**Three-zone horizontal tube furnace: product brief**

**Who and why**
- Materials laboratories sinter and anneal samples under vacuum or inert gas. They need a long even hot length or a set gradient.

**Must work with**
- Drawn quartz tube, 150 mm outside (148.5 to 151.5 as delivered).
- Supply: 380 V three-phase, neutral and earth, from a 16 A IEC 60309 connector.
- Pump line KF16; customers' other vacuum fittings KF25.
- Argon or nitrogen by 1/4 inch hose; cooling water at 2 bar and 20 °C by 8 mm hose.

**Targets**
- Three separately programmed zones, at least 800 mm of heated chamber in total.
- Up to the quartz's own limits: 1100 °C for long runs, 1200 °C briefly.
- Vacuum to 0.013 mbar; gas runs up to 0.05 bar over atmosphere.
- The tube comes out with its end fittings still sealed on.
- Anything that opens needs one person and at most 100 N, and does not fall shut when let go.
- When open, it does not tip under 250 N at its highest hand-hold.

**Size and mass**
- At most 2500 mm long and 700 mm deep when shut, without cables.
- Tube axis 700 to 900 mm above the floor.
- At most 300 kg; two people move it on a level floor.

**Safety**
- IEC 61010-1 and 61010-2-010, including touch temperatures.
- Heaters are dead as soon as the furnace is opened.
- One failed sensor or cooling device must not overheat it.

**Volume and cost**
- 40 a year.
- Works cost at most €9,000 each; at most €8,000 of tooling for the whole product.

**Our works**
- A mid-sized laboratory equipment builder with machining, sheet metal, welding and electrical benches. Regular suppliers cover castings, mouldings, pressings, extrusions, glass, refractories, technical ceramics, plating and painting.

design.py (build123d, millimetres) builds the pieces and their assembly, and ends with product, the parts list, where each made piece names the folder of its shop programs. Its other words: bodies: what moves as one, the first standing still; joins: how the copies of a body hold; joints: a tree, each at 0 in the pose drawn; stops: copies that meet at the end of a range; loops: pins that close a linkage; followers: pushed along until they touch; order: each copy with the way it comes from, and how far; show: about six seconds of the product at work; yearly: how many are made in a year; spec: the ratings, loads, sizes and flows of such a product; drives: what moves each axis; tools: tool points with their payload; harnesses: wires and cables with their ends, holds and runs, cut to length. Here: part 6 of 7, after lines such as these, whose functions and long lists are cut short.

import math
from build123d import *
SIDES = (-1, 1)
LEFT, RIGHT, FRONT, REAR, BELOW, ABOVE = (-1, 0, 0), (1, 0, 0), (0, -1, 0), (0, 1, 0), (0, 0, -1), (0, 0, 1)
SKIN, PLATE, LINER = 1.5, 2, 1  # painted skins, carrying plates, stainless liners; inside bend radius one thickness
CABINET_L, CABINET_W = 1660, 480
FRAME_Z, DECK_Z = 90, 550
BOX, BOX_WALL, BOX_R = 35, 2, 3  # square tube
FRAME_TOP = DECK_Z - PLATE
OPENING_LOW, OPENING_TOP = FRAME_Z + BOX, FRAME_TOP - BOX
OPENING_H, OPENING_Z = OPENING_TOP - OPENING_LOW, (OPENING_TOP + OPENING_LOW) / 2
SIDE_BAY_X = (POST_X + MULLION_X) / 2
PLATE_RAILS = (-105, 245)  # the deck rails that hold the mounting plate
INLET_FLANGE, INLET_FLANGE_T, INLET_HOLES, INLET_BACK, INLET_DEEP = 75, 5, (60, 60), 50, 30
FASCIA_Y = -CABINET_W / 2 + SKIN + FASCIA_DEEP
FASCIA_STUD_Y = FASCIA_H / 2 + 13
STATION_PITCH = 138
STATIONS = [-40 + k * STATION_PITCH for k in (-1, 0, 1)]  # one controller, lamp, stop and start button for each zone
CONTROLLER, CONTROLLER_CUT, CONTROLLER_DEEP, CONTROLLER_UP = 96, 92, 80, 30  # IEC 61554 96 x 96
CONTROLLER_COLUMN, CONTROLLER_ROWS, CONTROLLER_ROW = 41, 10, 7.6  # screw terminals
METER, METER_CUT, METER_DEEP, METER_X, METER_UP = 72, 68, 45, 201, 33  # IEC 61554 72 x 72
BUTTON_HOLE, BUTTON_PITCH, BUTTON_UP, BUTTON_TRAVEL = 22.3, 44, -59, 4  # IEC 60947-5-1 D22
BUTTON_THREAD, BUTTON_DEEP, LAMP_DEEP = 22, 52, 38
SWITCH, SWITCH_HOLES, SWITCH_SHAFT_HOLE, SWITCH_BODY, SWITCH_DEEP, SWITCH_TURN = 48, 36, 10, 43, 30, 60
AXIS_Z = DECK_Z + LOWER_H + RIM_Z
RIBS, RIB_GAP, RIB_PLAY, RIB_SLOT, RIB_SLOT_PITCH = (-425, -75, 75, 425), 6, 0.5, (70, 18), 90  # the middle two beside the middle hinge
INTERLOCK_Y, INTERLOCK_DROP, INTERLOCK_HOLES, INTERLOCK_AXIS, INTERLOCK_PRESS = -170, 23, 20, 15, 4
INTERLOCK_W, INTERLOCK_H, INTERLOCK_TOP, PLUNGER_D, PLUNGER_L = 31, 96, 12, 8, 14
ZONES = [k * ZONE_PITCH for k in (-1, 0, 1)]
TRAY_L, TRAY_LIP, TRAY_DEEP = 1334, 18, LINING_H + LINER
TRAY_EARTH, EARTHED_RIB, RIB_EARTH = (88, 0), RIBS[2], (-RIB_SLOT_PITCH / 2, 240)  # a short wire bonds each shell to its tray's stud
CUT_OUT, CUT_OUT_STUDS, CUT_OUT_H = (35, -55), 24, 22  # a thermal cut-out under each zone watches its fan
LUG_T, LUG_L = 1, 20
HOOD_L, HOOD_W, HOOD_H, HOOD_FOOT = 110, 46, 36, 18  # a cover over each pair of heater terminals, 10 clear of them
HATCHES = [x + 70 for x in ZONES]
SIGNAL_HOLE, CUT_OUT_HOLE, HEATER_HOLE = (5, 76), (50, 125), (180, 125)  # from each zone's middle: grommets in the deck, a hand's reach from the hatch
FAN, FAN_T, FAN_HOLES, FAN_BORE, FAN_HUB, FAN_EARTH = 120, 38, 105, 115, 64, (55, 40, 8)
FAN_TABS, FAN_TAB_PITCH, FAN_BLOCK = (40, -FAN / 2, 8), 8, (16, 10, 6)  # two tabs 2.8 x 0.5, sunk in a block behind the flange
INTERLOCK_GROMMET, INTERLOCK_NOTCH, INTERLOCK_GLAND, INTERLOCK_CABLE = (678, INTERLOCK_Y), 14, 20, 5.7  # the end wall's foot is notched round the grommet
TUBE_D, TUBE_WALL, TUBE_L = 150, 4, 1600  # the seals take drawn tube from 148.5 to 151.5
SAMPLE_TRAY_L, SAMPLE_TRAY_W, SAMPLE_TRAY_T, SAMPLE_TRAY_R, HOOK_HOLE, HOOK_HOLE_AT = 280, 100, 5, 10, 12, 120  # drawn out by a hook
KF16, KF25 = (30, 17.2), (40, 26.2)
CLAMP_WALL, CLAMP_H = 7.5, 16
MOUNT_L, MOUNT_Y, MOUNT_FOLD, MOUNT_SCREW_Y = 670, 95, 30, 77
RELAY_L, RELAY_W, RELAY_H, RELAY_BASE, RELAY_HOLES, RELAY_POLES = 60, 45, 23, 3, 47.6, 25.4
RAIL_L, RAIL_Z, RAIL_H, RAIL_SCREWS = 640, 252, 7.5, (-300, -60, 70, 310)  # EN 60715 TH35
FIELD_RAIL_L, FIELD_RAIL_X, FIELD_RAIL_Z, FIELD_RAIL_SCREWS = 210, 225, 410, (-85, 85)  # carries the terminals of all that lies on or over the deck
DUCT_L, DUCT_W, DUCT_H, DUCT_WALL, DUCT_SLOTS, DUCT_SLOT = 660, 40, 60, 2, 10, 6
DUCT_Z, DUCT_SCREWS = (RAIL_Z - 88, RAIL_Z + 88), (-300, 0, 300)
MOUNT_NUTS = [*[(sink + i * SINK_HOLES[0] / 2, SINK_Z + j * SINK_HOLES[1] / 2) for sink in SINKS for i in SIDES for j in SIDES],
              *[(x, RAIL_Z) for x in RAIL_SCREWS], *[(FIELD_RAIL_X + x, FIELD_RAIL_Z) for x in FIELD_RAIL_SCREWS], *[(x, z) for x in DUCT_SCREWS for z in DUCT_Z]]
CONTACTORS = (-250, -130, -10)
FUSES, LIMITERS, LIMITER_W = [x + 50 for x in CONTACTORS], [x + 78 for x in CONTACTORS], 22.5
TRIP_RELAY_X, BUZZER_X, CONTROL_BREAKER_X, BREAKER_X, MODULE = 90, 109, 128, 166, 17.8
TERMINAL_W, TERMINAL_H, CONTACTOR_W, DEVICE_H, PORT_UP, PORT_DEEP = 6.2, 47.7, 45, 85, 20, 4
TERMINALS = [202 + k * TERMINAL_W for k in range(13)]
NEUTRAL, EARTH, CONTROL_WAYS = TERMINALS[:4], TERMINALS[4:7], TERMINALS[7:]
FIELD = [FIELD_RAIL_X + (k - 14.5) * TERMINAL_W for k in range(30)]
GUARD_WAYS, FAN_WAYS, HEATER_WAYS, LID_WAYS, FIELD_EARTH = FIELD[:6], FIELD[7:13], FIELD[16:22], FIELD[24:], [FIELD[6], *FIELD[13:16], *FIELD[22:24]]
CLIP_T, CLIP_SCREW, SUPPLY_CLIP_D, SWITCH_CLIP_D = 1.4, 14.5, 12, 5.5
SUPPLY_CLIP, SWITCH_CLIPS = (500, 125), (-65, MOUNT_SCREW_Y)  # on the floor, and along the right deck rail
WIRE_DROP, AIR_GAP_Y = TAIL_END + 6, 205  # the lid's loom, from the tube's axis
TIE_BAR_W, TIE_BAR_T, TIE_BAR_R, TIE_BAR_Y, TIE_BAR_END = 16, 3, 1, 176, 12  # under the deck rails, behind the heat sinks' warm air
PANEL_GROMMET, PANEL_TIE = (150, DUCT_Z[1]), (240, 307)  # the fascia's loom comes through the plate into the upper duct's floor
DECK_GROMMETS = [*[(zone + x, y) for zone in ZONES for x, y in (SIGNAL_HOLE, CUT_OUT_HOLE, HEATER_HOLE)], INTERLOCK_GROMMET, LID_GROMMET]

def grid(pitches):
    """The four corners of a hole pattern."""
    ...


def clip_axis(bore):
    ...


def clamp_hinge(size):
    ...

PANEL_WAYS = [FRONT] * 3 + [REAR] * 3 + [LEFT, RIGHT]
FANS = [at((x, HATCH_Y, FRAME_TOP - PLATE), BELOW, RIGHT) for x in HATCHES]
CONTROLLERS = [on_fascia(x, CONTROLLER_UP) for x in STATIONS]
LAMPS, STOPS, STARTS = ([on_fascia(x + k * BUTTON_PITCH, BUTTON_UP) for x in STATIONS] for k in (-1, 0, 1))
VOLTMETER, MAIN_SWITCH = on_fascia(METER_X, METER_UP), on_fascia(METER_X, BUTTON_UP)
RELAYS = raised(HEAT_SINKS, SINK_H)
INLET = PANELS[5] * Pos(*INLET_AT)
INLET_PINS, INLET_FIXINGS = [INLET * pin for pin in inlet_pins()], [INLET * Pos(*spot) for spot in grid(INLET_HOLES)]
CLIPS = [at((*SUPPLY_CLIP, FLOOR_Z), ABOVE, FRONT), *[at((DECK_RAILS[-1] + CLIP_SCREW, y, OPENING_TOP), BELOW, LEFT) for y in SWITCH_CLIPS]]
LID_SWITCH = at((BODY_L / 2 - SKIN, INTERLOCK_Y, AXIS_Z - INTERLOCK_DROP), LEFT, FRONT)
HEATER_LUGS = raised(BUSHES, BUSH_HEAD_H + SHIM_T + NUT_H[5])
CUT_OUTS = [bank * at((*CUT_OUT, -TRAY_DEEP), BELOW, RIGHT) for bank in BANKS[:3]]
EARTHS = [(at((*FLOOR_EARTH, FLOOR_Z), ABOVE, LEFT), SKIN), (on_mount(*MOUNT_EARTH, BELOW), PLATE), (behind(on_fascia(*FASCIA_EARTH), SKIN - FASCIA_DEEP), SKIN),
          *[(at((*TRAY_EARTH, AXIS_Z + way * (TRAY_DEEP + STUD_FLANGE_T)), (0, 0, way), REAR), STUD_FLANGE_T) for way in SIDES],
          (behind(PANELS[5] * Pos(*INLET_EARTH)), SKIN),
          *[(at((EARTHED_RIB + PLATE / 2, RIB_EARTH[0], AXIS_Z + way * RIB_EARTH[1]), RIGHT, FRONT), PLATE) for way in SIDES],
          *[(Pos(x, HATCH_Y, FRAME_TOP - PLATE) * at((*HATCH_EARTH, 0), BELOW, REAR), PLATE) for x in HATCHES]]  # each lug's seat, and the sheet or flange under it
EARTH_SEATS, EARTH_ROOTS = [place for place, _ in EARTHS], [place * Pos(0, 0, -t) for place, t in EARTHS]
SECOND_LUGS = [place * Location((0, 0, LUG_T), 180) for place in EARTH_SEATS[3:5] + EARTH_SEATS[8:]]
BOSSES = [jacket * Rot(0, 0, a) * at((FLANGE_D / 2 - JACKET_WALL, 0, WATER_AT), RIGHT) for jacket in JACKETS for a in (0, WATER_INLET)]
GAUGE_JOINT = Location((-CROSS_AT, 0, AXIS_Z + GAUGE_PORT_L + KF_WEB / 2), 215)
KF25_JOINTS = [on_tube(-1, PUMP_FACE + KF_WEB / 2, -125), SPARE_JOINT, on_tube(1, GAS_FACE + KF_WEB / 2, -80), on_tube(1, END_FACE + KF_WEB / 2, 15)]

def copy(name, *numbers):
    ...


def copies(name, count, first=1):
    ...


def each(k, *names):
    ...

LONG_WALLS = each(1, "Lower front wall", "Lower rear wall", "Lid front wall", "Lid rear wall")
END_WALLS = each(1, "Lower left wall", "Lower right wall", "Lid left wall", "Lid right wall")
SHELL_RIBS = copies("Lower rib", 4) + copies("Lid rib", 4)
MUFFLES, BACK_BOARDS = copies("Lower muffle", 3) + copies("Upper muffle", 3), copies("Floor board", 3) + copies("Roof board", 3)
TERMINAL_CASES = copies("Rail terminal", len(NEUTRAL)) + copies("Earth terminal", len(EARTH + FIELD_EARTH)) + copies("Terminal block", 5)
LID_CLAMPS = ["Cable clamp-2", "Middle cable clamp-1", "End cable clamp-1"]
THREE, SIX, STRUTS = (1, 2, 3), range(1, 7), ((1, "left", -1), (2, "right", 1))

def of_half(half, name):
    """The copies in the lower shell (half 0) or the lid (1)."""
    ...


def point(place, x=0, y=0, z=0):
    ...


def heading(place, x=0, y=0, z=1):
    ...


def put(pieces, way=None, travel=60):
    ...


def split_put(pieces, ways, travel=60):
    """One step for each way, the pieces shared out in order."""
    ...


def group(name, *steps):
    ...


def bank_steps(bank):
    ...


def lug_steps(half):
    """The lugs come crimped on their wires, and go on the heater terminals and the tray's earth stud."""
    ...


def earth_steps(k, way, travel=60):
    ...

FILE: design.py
def lining_steps(half):
    """Boards slide in under the tray's lips; the wired muffles drop in between them, and the upper ones are pinned."""
    joint_side, back = (ABOVE, BELOW) if half == 0 else (BELOW, ABOVE)
    throats, banks = of_half(half, "Throat board"), range(3 * half, 3 * half + 3)
    boards = throats[:3]
    for k, bank in enumerate(banks):
        near, far = copies("Joint blanket", 2, 2 * bank + 1)
        boards += [near, BACK_BOARDS[bank], each(bank + 1, "High side board", "Low side board"), far, throats[3 + k]]
    studs = of_half(half, "Terminal cover stud") + (copies("Probe stud", 12) + copies("Cut-out stud", 6)) * (1 - half)
    ends = [group(f"tray end {n}", put(f"Tray end-{n}"), put(copies("Sleeve stud", 2, 2 * n - 1), way)) for n, way in enumerate((LEFT, RIGHT), 2 * half + 1)]
    steps = [put(of_half(half, "Tray")), put(of_half(half, "Tray bracket") + of_half(half, "Sliding bracket"), back), put(of_half(half, "Vent strip"), joint_side),
             put(studs, joint_side, 250), put(of_half(half, "Tray earth stud"), back), *split_put(copies("Anchor nut", 12), (FRONT, REAR)) * half,
             *[put(board, RIGHT, TRAY_L) for board in boards + throats[6:]],
             *split_put([f"@{end['group']}" for end in ends], (LEFT, RIGHT)), *split_put(of_half(half, "Tray screw"), (FRONT, REAR)),
             *[step for name in ("End sleeve", "Sleeve washer", "Sleeve nut") for step in split_put(of_half(half, name), (LEFT, RIGHT))],
             put(of_half(half, "Terminal bush"), joint_side, 260),
             *[put(f"@bank {bank + 1}", joint_side, 260) for bank in banks], *split_put(copies("Anchor screw", 12), (FRONT, REAR), 130) * half,
             *[put(of_half(half, name), back) for name in ("Terminal cap", "Bush washer", "Bush nut")]]
    if half == 0:
        steps += [put(copies("Thermocouple sheath", 6) + copies("Thermocouple head", 6), back, 160), put(copies("Probe nut", 12), back),
                  put(copies("Thermal cut-out", 3), back), put(copies("Cut-out nut", 6), back)]
    else:
        steps += [*lug_steps(half), put(of_half(half, "Terminal cover"), back), put(of_half(half, "Terminal cover nut"), back)]
    return [*map(bank_steps, banks), *ends, group(f"lining {half + 1}", *steps)]


def wall_groups(half):
    """Each wall and rib takes its clinch nuts and pads while it is still single."""
    up, groups = SIDES[half], []
    fold_nut, count = (("Shell nut", 4), ("Cover nut", 9))[half]
    backings = [group(f"handle backing {n}", put(f"Handle backing-{n}"), put(f"Handle nut-{n}", REAR)) for n in (1, 2) * half]
    hinge_pads = [group(f"hinge pad {n}", put(f"Hinge pad-{n}"), put(copies("Hinge nut", 3, 3 * n - 2), FRONT)) for n in range(3 * half + 1, 3 * half + 4)]
    latch_nuts = copies("Latch nut", 6, 13) if half else copies("Latch nut", 12)
    on_face = ([put(latch_nuts, REAR), *[put(f"@{pad['group']}", REAR) for pad in backings]], [put(f"@{pad['group']}", FRONT) for pad in hinge_pads])
    for k, side in enumerate(SIDES):
        n, inside = 2 * half + k, (-side, 0, 0)
        groups += [group(f"long wall {n + 1}", put(LONG_WALLS[n]), *on_face[k],
                         {"put": copies("Strip nut", 5, 5 * n + 1), "path": [[0, 0, 10 * up], [0, -60 * side, 0]]},
                         {"put": copies(fold_nut, count, count * k + 1), "path": [[0, 0, -10 * up], [0, -60 * side, 0]]}),
                   group(f"strut pad {n + 1}", put(f"Strut pad-{n + 1}"), put(each(k + 1, ("Stay stop", "Stay packing")[half]), inside)),
                   group(f"end wall {n + 1}", put(END_WALLS[n]), put(copies("Collar nut", 4, 4 * n + 1), inside), put(f"@strut pad {n + 1}", inside),
                         *[put(f"Lid stay-{k + 1}", BELOW, 100)] * half, *[{"put": copies("Tongue nut", 2), "path": [[0, 0, 10], [-60, 0, 0]]}] * (half * k))]
    for n, x in enumerate(RIBS, 4 * half):
        groups += [group(f"rib {n + 1}", put(SHELL_RIBS[n]), put(copies("Rib nut", 2, 2 * n + 1), LEFT if x > 0 else RIGHT),
                         *[put(f"Earth stud-{5 + half}", LEFT)] * (x == EARTHED_RIB))]
    return backings + hinge_pads + groups


def shell_steps(half):
    n = 2 * half + 1
    return [put(f"@long wall {n}"), put(f"@end wall {n}", REAR), put(f"@end wall {n + 1}", REAR),
            *[put(f"@rib {4 * half + k + 1}", REAR) for k in range(len(RIBS))], put(f"@long wall {n + 1}", REAR)]


def trim_steps(half):
    """The lining goes into its shell, and the collars close round the end sleeves."""
    joint_side = ABOVE if half == 0 else BELOW
    return [put(of_half(half, "Lid gland"), REAR), put(of_half(half, "Lid gland nut"), FRONT),
            *split_put(of_half(half, "Strut stud"), (LEFT, RIGHT)), *split_put(of_half(half, "Strut nut"), (RIGHT, LEFT)),
            put(f"@lining {half + 1}", joint_side, 300), *split_put(of_half(half, "Stepped screw"), (LEFT, RIGHT)),
            *split_put(of_half(half, "Bracket screw"), (LEFT, RIGHT)),
            put(of_half(half, "Strip screw"), joint_side), *split_put(of_half(half, "Collar half"), (LEFT, RIGHT)),
            *split_put(of_half(half, "Collar screw"), (LEFT, RIGHT))]


def flange_groups(k, out, inward, pipe_steps):
    bosses = [(n, heading(BOSSES[n - 1])) for n in (2 * k - 1, 2 * k)]
    return [group(f"flange {k}", put(f"Flange body-{k}"), put(f"Water jacket-{k}", inward), *[put(f"Water boss-{n}", way) for n, way in bosses],
                  put(f"Flange fork-{k}", BELOW),
                  *[put(part, way) for n, way in bosses for part in each(n, "Port seal", "Hose barb")], put(f"Tube cushion-{k}", inward), put(f"Cap seal-{k}", out)),
            group(f"cap {k}", put(f"End cap-{k}"), *pipe_steps, put(f"Port flange-{k}", out)),
            group(f"support {k}", put(f"Support foot-{k}"), put(f"Support stand-{k}", ABOVE), put(f"Flange cradle-{k}", inward),
                  put(copies("Cradle washer", 2, 2 * k - 1), out), put(copies("Cradle screw", 2, 2 * k - 1), out))]


def flange_steps(k, out, inward):
    return [*[put(name, out, 100) for name in (f"Seal gland-{k}", f"Gland shim-{k}", f"Tube seal-{2 * k - 1}", f"Seal spacer-{k}", f"Tube seal-{2 * k}", f"@flange {k}")],
            *[{"put": copies("Gland screw", 3, first), "path": [[22 * inward[0], 0, 0], [0, y * inward[0], 0]]} for first, y in ((6 * k - 5, 300), (6 * k - 2, -300))]]


def closing_steps(k, out):
    """The support slides in under the flange, the plug is pushed in, and the cap shuts the tube."""
    return [put(f"@support {k}", out, 100), *[put(copies(name, 4, 4 * k - 3), ABOVE) for name in ("Support washer", "Support screw")],
            {"put": [f"Tube plug-{k}"], "path": [[0, 0, 1], [340 * out[0], 0, 0]]}, put(f"@cap {k}", out), put(copies("Cap screw", 6, 6 * k - 5), out)]


def clamp_steps(size, k, way, part):
    """The clamp is laid on one side of the flanges, its jaw swung shut and its bolt slid in."""
    place, hinge = (GAUGE_JOINT, clamp_hinge(KF16)) if size == "KF16" else (KF25_JOINTS[k - 1], clamp_hinge(KF25))
    return [put(each(k, f"{size} centring ring", f"{size} seal"), way), put(part, way),
            {"put": [f"{size} clamp-{k}"], "path": [heading(place, 0, 30, 0), [0, math.copysign(80, heading(place, *REAR)[1]), 0]]},
            {"put": [f"{size} clamp jaw-{k}"], "turn": {"at": point(place, *hinge), "axis": heading(place, *BELOW), "angle": 75},
             "path": [heading(place, 0, 0, -CLAMP_H / 2 - 1), heading(place, -55, 0, 0)]},
            put(f"{size} clamp bolt-{k}", heading(place, *RIGHT))]


ORDER = [
    # Frame
    put("Long rail-1"), put(copy("Cross rail", 2, 3, 4), ABOVE), put("Long rail-2", ABOVE), put(copies("Post", 4), ABOVE), put(copy("Cross rail", 1, 5), BELOW),
    group("floor", put("Floor-1"), put("Earth stud-1", BELOW)), put("@floor", ABOVE, 460),
    put(copies("Mullion", 4), ABOVE, 460), put(copy("Long rail", 3, 4), ABOVE), put(copies("Cross rail", 4, 6) + copies("End rail", 2), ABOVE),
    *split_put(copies("Panel tab", 32), PANEL_WAYS), put(copies("Castor pad", 3) + copies("Castor outrigger", 3), BELOW),
    group("deck", put("Deck-1"), put(copies("Hatch nut", 12), ABOVE)), put("@deck", ABOVE), put(copies("Rivet nut", 8), ABOVE),
    put(copies("Grommet", len(DECK_GROMMETS), 2), ABOVE),
    *[put(each(k, "Castor plate", "Castor fork", "Castor axle", "Castor wheel", "Castor foot", "Castor sole"), BELOW) for k in SIX], put(copies("Castor screw", 24), BELOW, 100),
    # Lower half of the furnace
    *lining_steps(0), *wall_groups(0),
    group("lower half", *shell_steps(0),
          *[{"put": each(k, "Stay buffer base", "Stay buffer", "Stay buffer plate"), "path": [[0, 0, -20], [-60 * i, 0, 0], [0, 0, 130]]} for k, _, i in STRUTS],
          {"put": each(1, "Lid switch", "Lid switch plunger"), "path": [[0, 0, -20], [-60, 0, 0], [0, 0, 130]]}, put(copies("Interlock screw", 2), RIGHT),
          *trim_steps(0), *split_put(copies("End grille", 2), (LEFT, RIGHT)), *split_put(copies("Grille screw", 8), (LEFT, RIGHT)),
          put(copies("Lid buffer", 2) + copies("Buffer washer", 2), ABOVE), put(copies("Buffer screw", 2), ABOVE)),
    put("@lower half", ABOVE), put(copies("Shell screw", 8), BELOW),
    # The switchgear is wired on the bench
    group("switchgear", put("Mounting plate-1"), put(["Earth stud-2", *copies("Mounting nut", len(MOUNT_NUTS))], FRONT),
          put(["Grommet-1", *copies("Signal grommet", 6)], REAR), put("Standoff-1", REAR), put("Standoff screw-1", FRONT),
          put([*copies("Heat sink", 3), "DIN rail-1", "Field rail-1", *copies("Wiring duct", 2)], REAR),
          put([*copies("Heat sink screw", 12), *copies("Rail screw", 6), *copies("Duct screw", 6)], REAR, 100),
          put(copies("Solid state relay", 3), REAR), put(copies("Relay screw", 6), REAR),
          put([*copies("Contactor", 3), *copies("Fuse holder", 3), *copies("Temperature limiter", 3),
               *each(1, "Trip relay", "Buzzer", "Control breaker", "Main breaker")], REAR, 100),
          *[put(terminal, REAR, 120) for terminal in TERMINAL_CASES], put(copies("Rail end clamp", 4), REAR, 120),
          put(each(1, "Live bridge", "Fan neutral bridge", "Neutral bridge"), REAR, 80), *earth_steps(2, REAR, 120)),
    put("@switchgear", REAR, 220), put(copies("Mounting screw", 4), ABOVE), put(copies("Mounting shim", 2), REAR), put(copy("Mounting screw", 5, 6), BELOW),
    # The deck loom is tied to its bar; its hot ends go up through the grommets, and are connected and covered through the open hatches
    {"put": ["Tie bar-1"], "path": [[0, 0, -10], [0, -30, 0], [CABINET_L, 0, 0]]}, put(copies("Tie bar screw", 4), BELOW, 20), *lug_steps(0),
    *[{"put": [part], "path": [[15, 0, 0], [0, 0, -120]]} for part in each(7, "Earth lug", "Earth lock washer", "Earth nut")],
    {"put": of_half(0, "Terminal cover"), "path": [[0, 0, -12], [0, -20, 0], [0, 0, -80]]}, put(of_half(0, "Terminal cover nut"), BELOW),
    put(copies("Small cable clip", 2), BELOW), put(copy("Clip screw", 2, 3), BELOW),
    # Lid
    *lining_steps(1), *wall_groups(1),
    group("lid", *shell_steps(1), put(copies("Roof tie", 2), ABOVE), put(copies("Rib grommet", 3), RIGHT),
          put(copies("Standoff", 3, 2), FRONT), put(copies("Standoff screw", 3, 2), REAR), *trim_steps(1),
          *earth_steps(8, RIGHT, 20), *[{"put": parts, "path": [[0, -30, 0], [40, 0, 0], [0, 0, 80]]} for parts in (LID_CLAMPS, copies("Cable clamp screw", 3, 2))],
          put(["Middle cover-1", *copies("End cover", 2)], ABOVE), put(copies("Cover screw", 18), ABOVE),
          put(copies("Handle pad", 2), FRONT), put(["Handle bar-1", *copies("Handle end", 2)], FRONT), put(copies("Handle washer", 2), FRONT),
          put(copies("Handle screw", 2), FRONT, 80), put(copies("Latch catch", 3), FRONT), put(copies("Latch screw", 6, 13), FRONT),
          put("Lid switch tongue-1", BELOW), put(copies("Tongue screw", 2), BELOW)),
    {"put": ["@lid"], "path": [[0, 0, 30], [0, -16, 35], [0, 0, 100]]},
    put(copies("Hinge fixed leaf", 3) + copies("Hinge lid leaf", 3) + copies("Hinge bush", 3), REAR), put(copies("Hinge screw", 18), REAR),
    put(each(1, "Strut rod", "Strut tube"), LEFT), put(each(2, "Strut rod", "Strut tube"), RIGHT),
    *[{"put": each(k, "Latch base", "Latch lever", "Latch eye"), "path": [[0, 0, 5], [0, -60, 0]]} for k in THREE], put(copies("Latch screw", 12), FRONT),
    put("Cable clamp-1", REAR, 25), put("Cable clamp screw-1", REAR, 25),  # once the lid's wires are through hose, lower elbow and deck
    # Fascia and panels
    group("fascia", put("Fascia-1"), put("Earth stud-3", FRONT),
          *[put(each(k, "Controller case", "Controller window", "Controller keypad", "Controller keys"), FRONT, 120) for k in THREE],
          put(copies("Controller clamp", 3), REAR, 120),
          put(each(1, "Voltmeter", "Voltmeter pointer"), FRONT, 80), put("Voltmeter clamp-1", REAR, 120),
          *[put(each(k, "Lamp body", "Lamp lens"), FRONT) for k in THREE], put(copies("Lamp nut", 3), REAR, 120),
          *[put([f"Button barrel-{k}", cap], FRONT) for k, cap in enumerate(copies("Stop button", 3) + copies("Start button", 3), 1)],
          put(copies("Button nut", 6), REAR, 120), put(copies("Button contacts", 6), REAR, 120),
          put("Main switch body-1", REAR, 120), put(each(1, "Main switch plate", "Main switch knob"), FRONT)),
    group("control panel", put("Control panel-1"), put(copies("Fascia stud", 6), REAR), put("@fascia", REAR), put(copy("Fascia nut", 2, 5), REAR, 120),
          *earth_steps(3, REAR, 120), put(copies("Fascia tie bar", 2), REAR, 120), put(copy("Fascia nut", 1, 3, 4, 6), REAR, 120)),
    put("@control panel", FRONT, 150),
    group("inlet panel", put("Inlet panel-1"), put(copies("Inlet nut", 4), FRONT), put("Earth stud-4", REAR),
          put([*each(1, "Supply inlet", "Inlet earth pin"), *copies("Inlet pin", 4)], REAR), put(copies("Inlet screw", 4), REAR, 80), *earth_steps(6, FRONT)),
    put("@inlet panel", REAR), *earth_steps(1, ABOVE), put("Cable clip-1", ABOVE), put("Clip screw-1", ABOVE), put(copies("Duct cover", 2), REAR, 120),
    # The fan hatches go in last, through the front side bays, as they come out for service
    *[step for k, bay in zip(THREE, (-SIDE_BAY_X, SIDE_BAY_X, SIDE_BAY_X)) for step in (
        group(f"hatch {k}", put(f"Fan hatch-{k}"), put([*copies("Fan nut", 4, 4 * k - 3), f"Earth stud-{6 + k}"], ABOVE),
              put(each(k, "Fan frame", "Fan rotor"), BELOW), put(f"Fan guard-{k}", BELOW), put(copies("Fan screw", 4, 4 * k - 3), BELOW)),
        {"put": [f"@hatch {k}"], "path": [[0, 0, -55], [bay - HATCHES[k - 1], 0, 0], [0, -350, 0]]})],
    put(copies("Hatch screw", 12), BELOW), put(copies("Earth lug", 3, 9), BELOW), put(copies("Earth lug", 3, len(EARTHS) + 3), BELOW),
    put(copies("Earth lock washer", 3, 9), BELOW), put(copies("Earth nut", 3, 9), BELOW),
    put(copies("Side panel", 2), FRONT), put(each(1, "Vent panel", "Service panel"), REAR), *split_put(copies("End panel", 2), (LEFT, RIGHT)),
    *split_put(copies("Panel screw", 32), PANEL_WAYS),
    # Tube, flanges, supports and fittings
    *flange_groups(1, LEFT, RIGHT, [put("Pump pipe-1", LEFT), put("Gauge port-1", ABOVE, 100), put("Spare port-1", BELOW, 100), put("Gas riser-2", REAR, 100)]),
    *flange_groups(2, RIGHT, LEFT, [put("Gas pipe-1", RIGHT), put("Gas riser-1", ABOVE, 100)]),
    group("tube", put("Quartz tube-1"), *flange_steps(1, LEFT, RIGHT)),
    put("@tube", LEFT, TUBE_L + 100), *flange_steps(2, RIGHT, LEFT), *closing_steps(1, LEFT),
    group("charge", put("Sample tray-1"), put("Sample boat-1", ABOVE)), {"put": ["@charge"], "path": [[0, 0, 2], [TUBE_L / 2 + SAMPLE_TRAY_L, 0, 0]]},
    *closing_steps(2, RIGHT), put("Fork screw-1", LEFT, 30),
    group("extension", put("Extension pipe-1"), *split_put(copy("Port flange", 3, 4), (LEFT, RIGHT))),
    *clamp_steps("KF25", 1, LEFT, each(1, "Pump valve body", "Pump valve bonnet", "Pump valve spindle", "Pump valve knob")),
    *clamp_steps("KF25", 2, BELOW, "Blank flange-1"),
    *clamp_steps("KF16", 1, ABOVE, each(1, "Vacuum gauge stem", "Vacuum gauge case", "Vacuum gauge window")),
    put("Port seal-5", ABOVE), put(each(1, "Gas valve body", "Gas valve needle", "Gas valve knob"), ABOVE),
    put("Port seal-6", REAR), put(each(1, "Relief valve body", "Relief valve poppet"), REAR),
    put("Port seal-7", ABOVE), put(each(1, "Dial gauge stem", "Dial gauge case", "Dial gauge face", "Dial gauge pointer"), ABOVE),
    *clamp_steps("KF25", 3, RIGHT, "@extension"),
    *clamp_steps("KF25", 4, RIGHT, "Blank flange-2"),
]


# ---------------------------------------------------------------- wiring

# Supplies: 380 V three-phase with neutral and earth, 12 A a phase, from the inlet X0 in 2.5 mm2 to the main breaker Q1 (C16) and the terminals X1;
#   220 V control, 0.5 A, in 0.75 mm2 from L1 through the control breaker Q2 (C4) and both poles of the main switch S0: nets LC and NC.
# Heaters: each zone takes one phase, 220 V, 12 A, in 2.5 mm2: fuse F, contactor K, solid state relay V, terminals X2, lower bank, X2, lid hose, upper bank,
#   lid hose, X2, contactor, neutral. With the lid open the bare coils are cut off at both ends, and each bank can be measured at X2.
# Contactor coils: main switch, the three thermal cut-outs, the three limiters B, the lid switch's two contacts in series, the controller's first alarm contact,
#   stop button, start button or holding contact; the lamp lies across the coil. Once the chain has opened, the heaters stay off until they are started again.
# Limiters: each reads a thermocouple of its own in its zone, and drops all contactors at 1230 C or when that thermocouple fails.
#   A cut-out opens when a stopped fan lets the tray's back pass 200 C.
# Controllers A: each reads its zone's thermocouple and drives its relay by a twisted 12 V pair; any alarm drops that zone.
#   The twisted type NX pairs run unbroken from head to instrument, and share no duct, tie or grommet with the mains.
# Buzzer H4: fed from the main switch, ahead of the chain, by any controller's second alarm contact or by the break contact of the trip relay K4.
#   That relay's coil lies between the last limiter and the lid switch: a cut-out or a limiter sounds the buzzer, and an open lid doesn't.
# Fans, controllers, limiters and voltmeter run whenever the main switch is on. The vacuum gauge has its own battery, and no lead.
# Floor, mounting plate, fascia, inlet panel, both trays, both shells, the lid switch, the hatches and their fans have an earth wire each, on a seat masked from the powder.
#   The other panels and the top covers carry no electric part; each is bonded by its four or six toothed screws, and tested to 0.1 ohm.
# The main switch cuts only the control circuit, and with it the contactors: the machine is isolated by pulling its connector.
# Wires that go above the deck are nickel-plated copper in PTFE, 600 V, 260 C, with bare lugs, nickel-plated flags and glass-cloth tape; no nylon or PVC goes there.
# A way of X1 or X2 takes one wire on each side. The devices' own terminals are made for two, in a twin ferrule or on two forks, and none has more.

POWER, CONTROL, HOT_POWER, HOT_CONTROL = "2.5 mm2", "0.75 mm2", "2.5 mm2 PTFE", "0.75 mm2 PTFE"
RED, BLUE, BONDING, HOT_BONDING = f"{CONTROL} red", f"{CONTROL} blue", f"{POWER} green-yellow", f"{HOT_POWER} green-yellow"
GLASS_SLEEVE = "white sleeve"  # braided glass fibre, over the lid's loom from end to end
PHASES = ("brown", "black", "grey")
HEATER_AMPS, CONTROL_AMPS, COIL_AMPS, FAN_AMPS, GATE_AMPS = 12, 0.5, 0.2, 0.15, 0.02
PROBE_WIRE, GATE_WIRE = "0.5 mm2 PTFE type NX twisted", "0.5 mm2 twisted"
PORT_Y, SLOT_PLAY, LANE = MOUNT_Y + RAIL_H + PORT_UP, 1, 4.2  # the plane of the rail devices' ports; a wire's room in a duct's slot; from wire to wire in a duct
LOOM_Y, LOOM_Z, BRANCH = TIE_BAR_Y - 10, OPENING_TOP - 5.5, 22  # the deck loom on its bar's front edge, clear of the screws; from a branch to its tie
SWITCH_DROP_L, SWITCH_CORNER_L, SWITCH_TIE_PITCH, STRIPPED_AT = 275, 145, 110, 195  # the lid switch's cable: to its first clip, round to the bar, along it
SIGNAL_Y, FASCIA_LOOM_Y = MOUNT_Y - PLATE - 4.5, FASCIA_Y + CONTROLLER_DEEP - 2  # on the mounting plate's front; level with the controllers' screws
ON_BAR_Y = FASCIA_LOOM_Y - 2
HOSE_L, PANEL_LOOP, SIGNAL_LOOP, INLET_LOOP, INLET_LOOP_R = 800, 540, 560, 360, 35  # the loops let the control panel and the inlet panel come 200 off the frame


class Harness(dict):
    def __init__(self, name, after):
        super().__init__(name=name, after=after, ends={}, holds={}, runs=[], wires=[], cables=[])

    def end(self, name, on, by, spot, out, **more):
        self["ends"][name] = {"on": on, "by": by, "at": spot, "out": out, **more}
        return name

    def lug(self, name, on, lug, place, **more):
        return self.end(name, on, "ring M5", point(place, LUG_L, 0, 2.7), heading(place, *RIGHT), drawn=lug, **more)

    def hold(self, name, spot, along, **more):
        self["holds"][name] = {"at": spot, "along": along, **more}
        return name

    def clip(self, name, clip, place, bore, **more):
        return self.hold(name, point(place, z=clip_axis(bore)), heading(place, *REAR), by=clip, **more)

    def spot(self, name):
        return {**self["ends"], **self["holds"]}[name]["at"]

    def run(self, one, length, *onward, **more):
        self["runs"].append({"via": [one, length, *onward], **more})

    def dress(self, one, *onward, **more):
        """A run that is bent by hand along its points, and is as long as that way."""
        self.run(one, 0, *onward, dressed=True, **more)

    def string(self, holds):
        for one, other in zip(holds, holds[1:]):
            self.dress(one, other)

    def wire(self, net, one, other, kind, amps=0):
        self["wires"].append([net, *[end if "." in end else f"{end}.1" for end in (one, other)], kind, amps])

    def chain(self, net, kind, amps, *ends):
        for one, other in zip(ends, ends[1:]):
            self.wire(net, one, other, kind, amps)


def device_ports(tag, on, x, wide, above, below):
    """Each terminal of a device on the main rail, from the left, as (copy, x, z, the side that it faces)."""
    return {f"{tag}-{mark}": (on, x + (k - (len(marks) - 1) / 2) * wide / len(marks), RAIL_Z + side * (DEVICE_H / 2 - PORT_DEEP), side)
            for side, marks in ((1, above), (-1, below)) for k, mark in enumerate(marks)}


def way(x, side):
    """The upper (side 1) or lower port of the way of X1 or X2 at x."""
    tag, ways = ("X1", TERMINALS) if x in TERMINALS else ("X2", FIELD)
    return f"{tag}-{ways.index(x) + 1}{'ba'[side > 0]}"


WAY_COPIES = {**dict(zip(NEUTRAL + EARTH + FIELD_EARTH, TERMINAL_CASES)),
              **{x: f"Terminal block-{k}" for k, ways in enumerate((CONTROL_WAYS, GUARD_WAYS, FAN_WAYS, HEATER_WAYS, LID_WAYS), 1) for x in ways}}
PORTS = {way(x, side): (on, x, (RAIL_Z if x in TERMINALS else FIELD_RAIL_Z) + side * (TERMINAL_H / 2 - PORT_DEEP), side) for x, on in WAY_COPIES.items() for side in SIDES}
for device in [("Q1", "Main breaker-1", BREAKER_X, 3 * MODULE, (2, 4, 6), (1, 3, 5)), ("Q2", "Control breaker-1", CONTROL_BREAKER_X, MODULE, [1], [2]),
               ("K4", "Trip relay-1", TRIP_RELAY_X, MODULE, (11, "A1"), (12, "A2")), ("H4", "Buzzer-1", BUZZER_X, MODULE, "N", "L"),
               *[(f"F{k}", f"Fuse holder-{k}", x, MODULE, [1], [2]) for k, x in enumerate(FUSES, 1)],
               *[(f"K{k}", f"Contactor-{k}", x, CONTACTOR_W, ("A1", 1, 3, 5, 13), ("A2", 2, 4, 6, 14)) for k, x in enumerate(CONTACTORS, 1)],
               *[(f"B{k}", f"Temperature limiter-{k}", x, LIMITER_W, (11, "L", "N", 14), ()) for k, x in enumerate(LIMITERS, 1)]]:
    PORTS.update(device_ports(*device))


def ferrule(harness, port, **more):
    on, x, z, side = PORTS[port]
    return harness.end(port, on, "ferrule", (x, PORT_Y, z + side * PORT_DEEP), (0, 0, side), pins={"1": (x, PORT_Y, z)}, **more)


def in_slot(x):
    slot = DUCT_SLOTS * round(x / DUCT_SLOTS)
    return min(max(x, slot - SLOT_PLAY), slot + SLOT_PLAY)


def to_duct(harness, port, **more):
    """A port, and its wire's way through the nearest slot to the middle of the duct that it faces."""
    _, x, z, side = PORTS[port]
    duct = min(DUCT_Z, key=lambda level: abs(level - z))
    jog = [(x, PORT_Y, z + side * 10), (in_slot(x), PORT_Y, duct - side * (DUCT_W / 2 + 4))] * (in_slot(x) != x)
    return [ferrule(harness, port, **more), *jog, (in_slot(x), PORT_Y, duct)]


def ducted(harness, one, other):
    """Joins two ways that end in one duct, in a lane of their own. A short link only loops through the duct's fingers."""
    (x0, y0, z), (x1, y1, _), n = one[-1], other[-1], len(harness["runs"])
    level, lane, ramp = z + (n % 3 - 1) * LANE, MOUNT_Y + 12 + n // 3 % 10 * LANE, math.copysign(DUCT_W, x1 - x0)
    along = [(x0 + ramp, lane, level), (x1 - ramp, lane, level)] * (abs(x1 - x0) > 3 * DUCT_W)
    kind = {"in": f"Wiring duct-{DUCT_Z.index(z) + 1}"} if abs(x1 - x0) > DUCT_H else {"dressed": True}
    harness.run(one[0], 0, *one[1:-1], (x0, y0, level), *along, (x1, y1, level), *other[-2::-1], **kind)


def relay_screw(k, i, j):
    return point(RELAYS[k - 1], i * RELAY_POLES / 2, j * RELAY_HOLES / 2, RELAY_H - 5)

def switchgear_harness():
    """Single wires in the two ducts, laid on the bench."""
    h = Harness("Switchgear", "Earth lug-2")

    def link(net, kind, amps, *ends):
        ways = [to_duct(h, end) if isinstance(end, str) else end for end in ends]
        for one, other in zip(ways, ways[1:]):
            ducted(h, one, other)
            h.wire(net, one[0], other[0], kind, amps)

    def from_above(end, straight, y):
        x, y0, z = h.spot(end)
        return [end, (x, y0, z - straight), (in_slot(x), y, DUCT_Z[1] + DUCT_W / 2 + 6), (in_slot(x), y, DUCT_Z[1])]

    for k, colour in enumerate(PHASES, 1):
        phase, neutral = f"{POWER} {colour}", f"{POWER} blue"
        line, load = (from_above(h.end(f"V{k}-{n}", f"Solid state relay-{k}", "ring M4", relay_screw(k, i, -1), BELOW, row=REAR), 20, PORT_Y + 24) for n, i in ((1, 1), (2, -1)))
        (feed, low_link), (top_link, back) = (ways[2 * k - 2:2 * k] for ways in (HEATER_WAYS, LID_WAYS))
        link(f"L{k}1", phase, HEATER_AMPS, f"Q1-{2 * k}", f"F{k}-1")
        link(f"L{k}2", phase, HEATER_AMPS, f"F{k}-2", f"K{k}-6")
        link(f"L{k}3", phase, HEATER_AMPS, f"K{k}-5", line)
        link(f"L{k}4", phase, HEATER_AMPS, load, way(feed, -1))
        link(f"L{k}5", phase, HEATER_AMPS, way(low_link, -1), way(top_link, -1))
        link(f"N{k}", neutral, HEATER_AMPS, way(back, -1), f"K{k}-1")
        link("N", neutral, HEATER_AMPS, f"K{k}-2", way(NEUTRAL[k - 1], -1))
        link(f"HOLD{k}", RED, COIL_AMPS, way(CONTROL_WAYS[k - 1], -1), f"K{k}-14")
        link(f"COIL{k}", RED, COIL_AMPS, f"K{k}-13", f"K{k}-A1")
    link("L11", f"{POWER} {PHASES[0]}", CONTROL_AMPS, "Q1-2", "Q2-1")
    link("L10", RED, CONTROL_AMPS, "Q2-2", way(CONTROL_WAYS[3], -1))
    link("LC", RED, COIL_AMPS, way(FAN_WAYS[1], -1), "K4-11", "B3-L", "B2-L", "B1-L")
    link("LC", RED, COIL_AMPS, way(FAN_WAYS[2], -1), way(GUARD_WAYS[1], -1))
    link("NC", BLUE, COIL_AMPS, way(FAN_WAYS[4], -1), "H4-N", "B3-N", "B2-N", "B1-N")
    link("NC", BLUE, COIL_AMPS, way(FAN_WAYS[5], -1), way(CONTROL_WAYS[5], 1))
    link("NC", BLUE, COIL_AMPS, way(CONTROL_WAYS[5], -1), "K4-A2", "K3-A2", "K2-A2", "K1-A2")
    link("GUARD3", RED, COIL_AMPS, way(GUARD_WAYS[0], -1), "B1-11")
    link("GUARD4", RED, COIL_AMPS, "B1-14", "B2-11")
    link("GUARD5", RED, COIL_AMPS, "B2-14", "B3-11")
    link("GUARD6", RED, COIL_AMPS, "B3-14", "K4-A1", way(GUARD_WAYS[4], -1))
    link("ALARM", RED, COIL_AMPS, way(CONTROL_WAYS[4], -1), "H4-L", "K4-12")
    link("PE", BONDING, 0, way(EARTH[0], 1), from_above(h.lug("plate", "Earth stud-2", "Earth lug-2", EARTH_SEATS[1]), 8, PORT_Y - 10))
    link("PE", BONDING, 0, way(EARTH[2], 1), way(FIELD_EARTH[-1], -1))
    return h


def supply_harness():
    """Made up on the inlet panel. It is live whenever the connector is in, so it is sleeved as far as the duct."""
    h, fitted = Harness("Supply", "Earth lug-6"), {"after": "Earth lug-1"}
    marks, sunk = ("PE", "L1", "L2", "L3", "N"), 4 - INLET_DEEP
    h.end("X0", "Supply inlet-1", "ferrule", point(INLET, z=-INLET_DEEP), FRONT, pins={mark: point(pin, z=sunk) for mark, pin in zip(marks, INLET_PINS)})
    x, y, z = h.spot("X0")
    h.hold("inlet", (x, y - 60, z), REAR)
    h.dress("X0", "inlet")
    u, v, _ = h.spot(h.lug("panel", "Earth stud-4", "Earth lug-6", EARTH_SEATS[5]))
    h.dress("panel", (u - 25, v, z), (u - 50, y - 40, z), (x, y - 40, z), "inlet")
    h.clip("floor clip", "Cable clip-1", CLIPS[0], SUPPLY_CLIP_D, after="Cable clip-1")
    coil = [point(Location((x + INLET_LOOP_R, SUPPLY_CLIP[1] - INLET_LOOP_R, z - turn / 6), turn), -INLET_LOOP_R) for turn in range(0, 271, 30)]
    h.run("inlet", INLET_LOOP, *coil, "floor clip", cover="sleeve")
    mouth = (DUCT_L / 2, SUPPLY_CLIP[1], DUCT_Z[0])
    h.hold("sleeve end", mouth, RIGHT)
    x, y, z = h.spot("floor clip")
    h.dress("floor clip", (x - 40, y, z), (DUCT_L / 2 + 40, y, DUCT_Z[0]), "sleeve end", cover="sleeve")
    for net, source, port, kind, amps in [*[(f"L{k}", f"X0.L{k}", f"Q1-{2 * k - 1}", f"{POWER} {colour}", HEATER_AMPS + CONTROL_AMPS * (k == 1)) for k, colour in enumerate(PHASES, 1)],
                                          ("N", "X0.N", way(NEUTRAL[3], -1), f"{POWER} blue", HEATER_AMPS + CONTROL_AMPS),
                                          ("PE", "X0.PE", way(EARTH[0], -1), BONDING, 0), ("PE", "panel", way(EARTH[1], -1), BONDING, 0)]:
        ducted(h, ["sleeve end", (mouth[0] - 10, *mouth[1:]), (mouth[0] - DUCT_W, *mouth[1:])], to_duct(h, port, **fitted))
        h.wire(net, source, port, kind, amps)
    x, y, z = h.spot(h.lug("floor", "Earth stud-1", "Earth lug-1", EARTH_SEATS[0], **fitted))
    h.dress(*to_duct(h, way(EARTH[2], -1), **fitted), (DUCT_L / 2 + 20, y - 10, DUCT_Z[0]), (x - 15, y, z), "floor")
    h.wire("PE", "floor", way(EARTH[2], -1), BONDING)
    return h


def controller_pair(harness, name, k, column, row, **more):
    """Two forks under neighbouring screws of a controller: mains in its left column, signals at the top of its right."""
    def screw(n):
        return point(CONTROLLERS[k - 1], column * CONTROLLER_COLUMN, ((CONTROLLER_ROWS - 1) / 2 - n) * CONTROLLER_ROW, 3 - CONTROLLER_DEEP)

    return harness.end(f"A{k}-{name}", f"Controller case-{k}", "fork", screw(row + 0.5), (column, 0, 0), row=REAR, pins={"1": screw(row), "2": screw(row + 1)}, **more)


def fascia_harness():
    """Tied to the lower bar on the bench; its tail goes through the mounting plate once the control panel is in."""
    h, fitted = Harness("Fascia", "Fascia nut-6"), {"after": "@control panel"}
    y, level, row = FASCIA_LOOM_Y, OPENING_Z - FASCIA_STUD_Y, OPENING_Z + BUTTON_UP
    holds = []

    def breakout(x):
        """Where wires leave the loom; the next tie stands just after it."""
        n = len(holds) // 2 + 1
        holds.extend([h.hold(f"breakout {n}", (x, ON_BAR_Y, level), RIGHT), h.hold(f"tie {n}", (x + BRANCH, ON_BAR_Y, level), RIGHT, tie="Fascia tie bar-1")])
        return holds[-2]

    for k, station in enumerate(STATIONS, 1):
        riser = station - STATION_PITCH / 2
        first = breakout(station - BUTTON_PITCH)
        fork = h.hold(f"riser {k}", (riser, y, OPENING_Z - 18), ABOVE)
        h.dress(fork, (riser, y, level), first)
        for name, first_row in (("supply", 4), ("AL2", 6), ("AL1", 8)):
            pair = controller_pair(h, name, k, -1, first_row)
            h.dress(pair, (riser, y, h.spot(pair)[2]), fork)
        h.end(f"lamp {k}", f"Lamp body-{k}", "ferrule", point(LAMPS[k - 1], z=-LAMP_DEEP - 4), REAR, row=RIGHT, pitch=12)
        h.dress(f"lamp {k}", (station - BUTTON_PITCH, y, row), first)
        second = breakout(station + BUTTON_PITCH / 2)
        for name, n, place, block in ((f"stop {k}", k, STOPS[k - 1], -5), (f"start {k}", k + 3, STARTS[k - 1], 5)):
            x = h.spot(h.end(name, f"Button contacts-{n}", "ferrule", point(place, block, 0, -BUTTON_DEEP), REAR, row=BELOW, pitch=28))[0]
            h.dress(name, (x, y + 8, row), second)
        h.wire(f"READY{k}", f"A{k}-AL1.2", f"stop {k}.1", RED, COIL_AMPS)
        h.chain(f"HOLD{k}", RED, COIL_AMPS, f"stop {k}.2", f"start {k}.2", way(CONTROL_WAYS[k - 1], 1))
        h.chain(f"COIL{k}", RED, COIL_AMPS, f"lamp {k}.2", f"start {k}.1", f"K{k}-A1")
    riser = METER_X - 20
    last = breakout(riser)
    h.end("S0", "Main switch body-1", "ferrule", point(MAIN_SWITCH, z=-SKIN - SWITCH_DEEP), REAR,
          pins={mark: point(MAIN_SWITCH, *spot, 2 - SKIN - SWITCH_DEEP) for mark, spot in zip("2143", grid((24, 24)))})
    h.dress("S0", (METER_X, y, row), (riser, y, row - 25), last)
    studs = [point(VOLTMETER, x, 0, -METER_DEEP - 6) for x in (-18, 0, 18)]
    h.end("P1", "Voltmeter-1", "ring M4", studs[1], BELOW, row=REAR, pins={"1": studs[0], "2": studs[2]})
    h.dress("P1", (METER_X, studs[1][1], row + 50), (riser, y, row + 25), last)
    x, v, _ = h.spot(h.lug("fascia", "Earth stud-3", "Earth lug-3", EARTH_SEATS[2]))
    h.dress("fascia", (x + 20, v, level), (x + 20, y - 34, level - 28), (x + 20, y, level - 28), last)
    h.string(holds)
    (x, z), (hole, duct), before = PANEL_TIE, PANEL_GROMMET, MOUNT_Y - PLATE - 7
    h.hold("plate tie", (x, before, z), RIGHT, tie="Mounting plate-1", **fitted)
    h.run(holds[-1], PANEL_LOOP, (x + 130, y + 20, level), (x + 170, -20, level + 30), "plate tie", cover="spiral")
    h.hold("duct", (hole, MOUNT_Y + 6, duct), REAR)
    h.dress("plate tie", (x - 20, before, z), (x - 50, before - 25, z + 10), (hole, before - 25, duct), "duct")
    h.wire("L10", "S0.1", way(CONTROL_WAYS[3], 1), RED, CONTROL_AMPS)
    h.wire("N", "S0.3", way(NEUTRAL[3], 1), BLUE, CONTROL_AMPS)
    h.chain("LC", RED, CONTROL_AMPS, *[f"A{k}-AL2.1" for k in THREE[::-1]], *[f"A{k}-supply.1" for k in THREE], "P1.1", "S0.2", way(FAN_WAYS[0], -1))
    h.chain("NC", BLUE, CONTROL_AMPS, *[f"lamp {k}.1" for k in THREE[::-1]], *[f"A{k}-supply.2" for k in THREE], "P1.2", "S0.4", way(FAN_WAYS[3], -1))
    h.chain("GUARD7", RED, COIL_AMPS, *[f"A{k}-AL1.1" for k in THREE], way(GUARD_WAYS[5], -1))
    h.chain("ALARM", RED, COIL_AMPS, *[f"A{k}-AL2.2" for k in THREE], way(CONTROL_WAYS[4], 1))
    h.wire("PE", "fascia", way(EARTH[1], 1), BONDING)
    for port in [port for port in (wire[2].partition(".")[0] for wire in h["wires"]) if port in PORTS]:
        ducted(h, ["duct", (hole, PORT_Y + 12, duct)], to_duct(h, port, **fitted))
    return h


def bank_leads(harness, half, k, fork):
    """A bank's two wires leave by the ends of its terminal cover; the front one goes round it to the fork behind."""
    bank, (x, y, level) = 3 * half + k, harness.spot(fork)
    tails = [(2 * bank - 1, "Return tail"), (2 * bank, "Coil tail")][::-SIDES[half]]
    front, rear = (harness.lug(f"bank {k} {side}", f"{tail}-{bank}", f"Terminal lug-{n}", HEATER_LUGS[n - 1]) for side, (n, tail) in zip(("front", "rear"), tails))
    (u, _, z), clear = harness.spot(front), HOOD_L / 2 + 15
    harness.dress(front, (u, -clear, z), (x, -clear, level), fork)
    harness.dress(rear, (u, clear, z), (x, clear, level), fork)
    if k == 2:
        u, _, z = harness.spot(harness.lug("tray", f"Tray earth stud-{half + 1}", f"Earth lug-{4 + half}", EARTH_SEATS[3 + half]))
        harness.dress("tray", (u, LUG_L + 10, z), (u, clear - 10, level), (u, clear + 10, level), (x, clear + 10, level), fork)
    return front, rear


def shell_bond(harness, half, **more):
    """A short loop from the tray's stud to a rib."""
    x, y, z = harness.spot(harness.lug("rib", f"Earth stud-{5 + half}", f"Earth lug-{7 + half}", EARTH_SEATS[6 + half], **more))
    u, _, w = harness.spot(harness.lug("tray bond", f"Tray earth stud-{half + 1}", f"Earth lug-{len(EARTHS) + 1 + half}", SECOND_LUGS[half]))
    harness.dress("tray bond", (u, -LUG_L - 10, w), (u + 8, y - 20, w + 8 * SIDES[half]), (x, y - 20, z), "rib")
    harness.wire("PE", "tray bond", "rib", HOT_BONDING)


def drop(harness, start, x, *bow):
    """Along the tie bar, and down to the way of X2 at x."""
    harness.dress(start, (x, *harness.spot(start)[1:]), *bow, (x, PORT_Y, FIELD_RAIL_Z + TERMINAL_H), ferrule(harness, way(x, 1)))


def deck_harness():
    """Lower banks, cut-outs and fans: along the tie bar from both sides, and down to X2."""
    h, hatches_in = Harness("Deck", "Tie bar screw-4"), {"after": "Earth lug-14"}
    y, ties, landings = LOOM_Y, {}, []

    def tie(x):
        ties[x] = h.hold(f"tie at {x:g}", (x, y, LOOM_Z), RIGHT, tie="Tie bar-1")
        return ties[x]

    def branch(start, *points, **more):
        """Comes under the bar from the front, and turns toward X2 into a tie."""
        x = points[-1][0]
        joins = x + math.copysign(BRANCH, FIELD_RAIL_X - x)
        h.dress(start, *points, (x, y, LOOM_Z), tie(joins), **more)
        return joins

    def land(net, source, joins, x, kind, amps=0):
        landings.append((joins, x))
        h.wire(net, source, way(x, 1), kind, amps)

    cut_outs, level = [], AXIS_Z - WIRE_DROP
    for k, zone, fan, colour in zip(THREE, ZONES, FANS, PHASES):
        x, v = zone + HEATER_HOLE[0], HEATER_HOLE[1]
        front, rear = bank_leads(h, 0, k, h.hold(f"fork {k}", (x, v - 25, level), REAR))
        joins = branch(f"fork {k}", (x, v, level), (x, v, LOOM_Z))
        land(f"L{k}4", rear, joins, HEATER_WAYS[2 * k - 2], f"{HOT_POWER} {colour}", HEATER_AMPS)
        land(f"L{k}5", front, joins, HEATER_WAYS[2 * k - 1], f"{HOT_POWER} {colour}", HEATER_AMPS)
        if k == 2:
            land("PE", "tray", joins, FIELD_EARTH[4], HOT_BONDING)
        x, v = zone + CUT_OUT_HOLE[0], CUT_OUT_HOLE[1]
        u, w, z = h.spot(h.end(f"cut-out {k}", f"Thermal cut-out-{k}", "flag 6.3 bare", point(CUT_OUTS[k - 1], z=CUT_OUT_H - 3), REAR, row=RIGHT, pitch=10))
        route = f"cut-out {k}", (u, w + 20, z), (x, w + 45, level), (x, v, level), (x, v, LOOM_Z)
        if k == 2:  # the middle one's wires part, to the cut-outs on either side
            h.dress(*route, h.hold("cut-out fork", (x, y, LOOM_Z), RIGHT))
        else:
            cut_outs.append(branch(*route))
        x, v, z = h.spot(h.end(f"fan {k}", f"Fan frame-{k}", "spade 2.8", point(fan, *FAN_TABS), REAR, row=RIGHT, pitch=FAN_TAB_PITCH, **hatches_in))
        over = (OPENING_TOP + FRAME_TOP) / 2
        h.hold(f"fan fork {k}", (x, MOUNT_Y - 5, over), REAR)
        h.dress(f"fan {k}", (x, v + 22, z), (x, v + 48, over), f"fan fork {k}")
        u, w, z = h.spot(h.lug(f"hatch {k}", f"Earth stud-{6 + k}", f"Earth lug-{8 + k}", EARTH_SEATS[7 + k], **hatches_in))
        h.dress(f"hatch {k}", (u, w + 20, z), (x, v + 45, over), f"fan fork {k}")
        joins = branch(f"fan fork {k}", (x, MOUNT_Y + 10, over), (x, y - 35, LOOM_Z), cover="sleeve")
        land("LC", f"fan {k}.1", joins, FAN_WAYS[k - 1], RED, FAN_AMPS)
        land("NC", f"fan {k}.2", joins, FAN_WAYS[k + 2], BLUE, FAN_AMPS)
        land("PE", f"hatch {k}", joins, FIELD_EARTH[k], BONDING)
        u, _, z = h.spot(h.lug(f"hatch bond {k}", f"Earth stud-{6 + k}", f"Earth lug-{len(EARTHS) + 2 + k}", SECOND_LUGS[1 + k], **hatches_in))
        _, v, w = h.spot(h.end(f"fan earth {k}", f"Fan frame-{k}", "ring M4", point(fan, *FAN_EARTH), RIGHT, row=BELOW, **hatches_in))
        h.dress(f"hatch bond {k}", (u, v + 30, z), (u, v, w - 2), f"fan earth {k}")
        h.wire("PE", f"hatch bond {k}", f"fan earth {k}", BONDING)
    land("LC", "cut-out 3.2", cut_outs[1], GUARD_WAYS[1], f"{HOT_CONTROL} red", COIL_AMPS)
    h.wire("GUARD1", "cut-out 3.1", "cut-out 2.2", f"{HOT_CONTROL} red", COIL_AMPS)
    h.wire("GUARD2", "cut-out 2.1", "cut-out 1.2", f"{HOT_CONTROL} red", COIL_AMPS)
    land("GUARD3", "cut-out 1.1", cut_outs[0], GUARD_WAYS[0], f"{HOT_CONTROL} red", COIL_AMPS)
    shell_bond(h, 0)

    for x in PLATE_RAILS:
        tie(x + BOX)
    h.string(sorted([*ties.values(), "cut-out fork"], key=h.spot))
    for joins, x in landings:  # each wire leaves the loom at the last tie before its terminal
        last = min((t for t in ties if (t - x) * (joins - x) > 0 and abs(t - x) > 15), key=lambda t: abs(t - x))
        drop(h, ties[last], x)
    return h


def lid_switch_harness():
    """The switch's own cable: through the deck, along the right deck rail and the tie bar's rear edge, and stripped over X2."""
    h, y = Harness("Lid switch", "Tie bar screw-4"), 2 * TIE_BAR_Y - LOOM_Y
    x, v, z = h.spot(h.end("S1", "Lid switch-1", "lead", point(LID_SWITCH, 0, INTERLOCK_TOP - INTERLOCK_H - INTERLOCK_GLAND, INTERLOCK_AXIS), BELOW))
    near, far = (h.clip(f"rail clip {k}", f"Small cable clip-{k}", CLIPS[k], SWITCH_CLIP_D) for k in (1, 2))
    ties = [h.hold(f"tie {k}", (STRIPPED_AT + BRANCH + (4 - k) * SWITCH_TIE_PITCH, y, LOOM_Z), RIGHT, tie="Tie bar-1") for k in (1, 2, 3, 4)]
    h["ends"]["jacket end"] = {"by": "strip", "at": (STRIPPED_AT, y, LOOM_Z), "along": RIGHT}
    u, _, w = h.spot(near)
    h.run("S1", SWITCH_DROP_L, (x, v, z - 85), (*INTERLOCK_GROMMET, DECK_Z), (x - 40, v + 10, w), near)
    h.run(near, SWITCH_CLIPS[1] - SWITCH_CLIPS[0], far, SWITCH_CORNER_L, (u - 20, y - 20, w - 5), ties[0])
    for one, other in zip(ties, ties[1:]):
        h.run(one, SWITCH_TIE_PITCH, other)
    h.run(ties[-1], BRANCH, "jacket end")
    cores = [("GUARD6", "brown", GUARD_WAYS[4], COIL_AMPS), ("GUARD7", "black", GUARD_WAYS[5], COIL_AMPS), ("PE", "green-yellow", FIELD_EARTH[0], 0)]
    h["cables"].append({"kind": "3x0.75 silicone cable", "d": INTERLOCK_CABLE, "from": "S1", "to": "jacket end",
                        "cores": [[net, str(n), str(n), colour, amps] for n, (net, colour, _, amps) in enumerate(cores, 1)]})
    for n, (net, colour, x, amps) in enumerate(cores, 1):
        drop(h, "jacket end", x, *[(x, y, LOOM_Z - 35)] * (net == "PE"))  # the earth core is the longest, and lets go last
        h.wire(net, f"jacket end.{n}", way(x, 1), f"{CONTROL} silicone {colour}", amps)
    return h
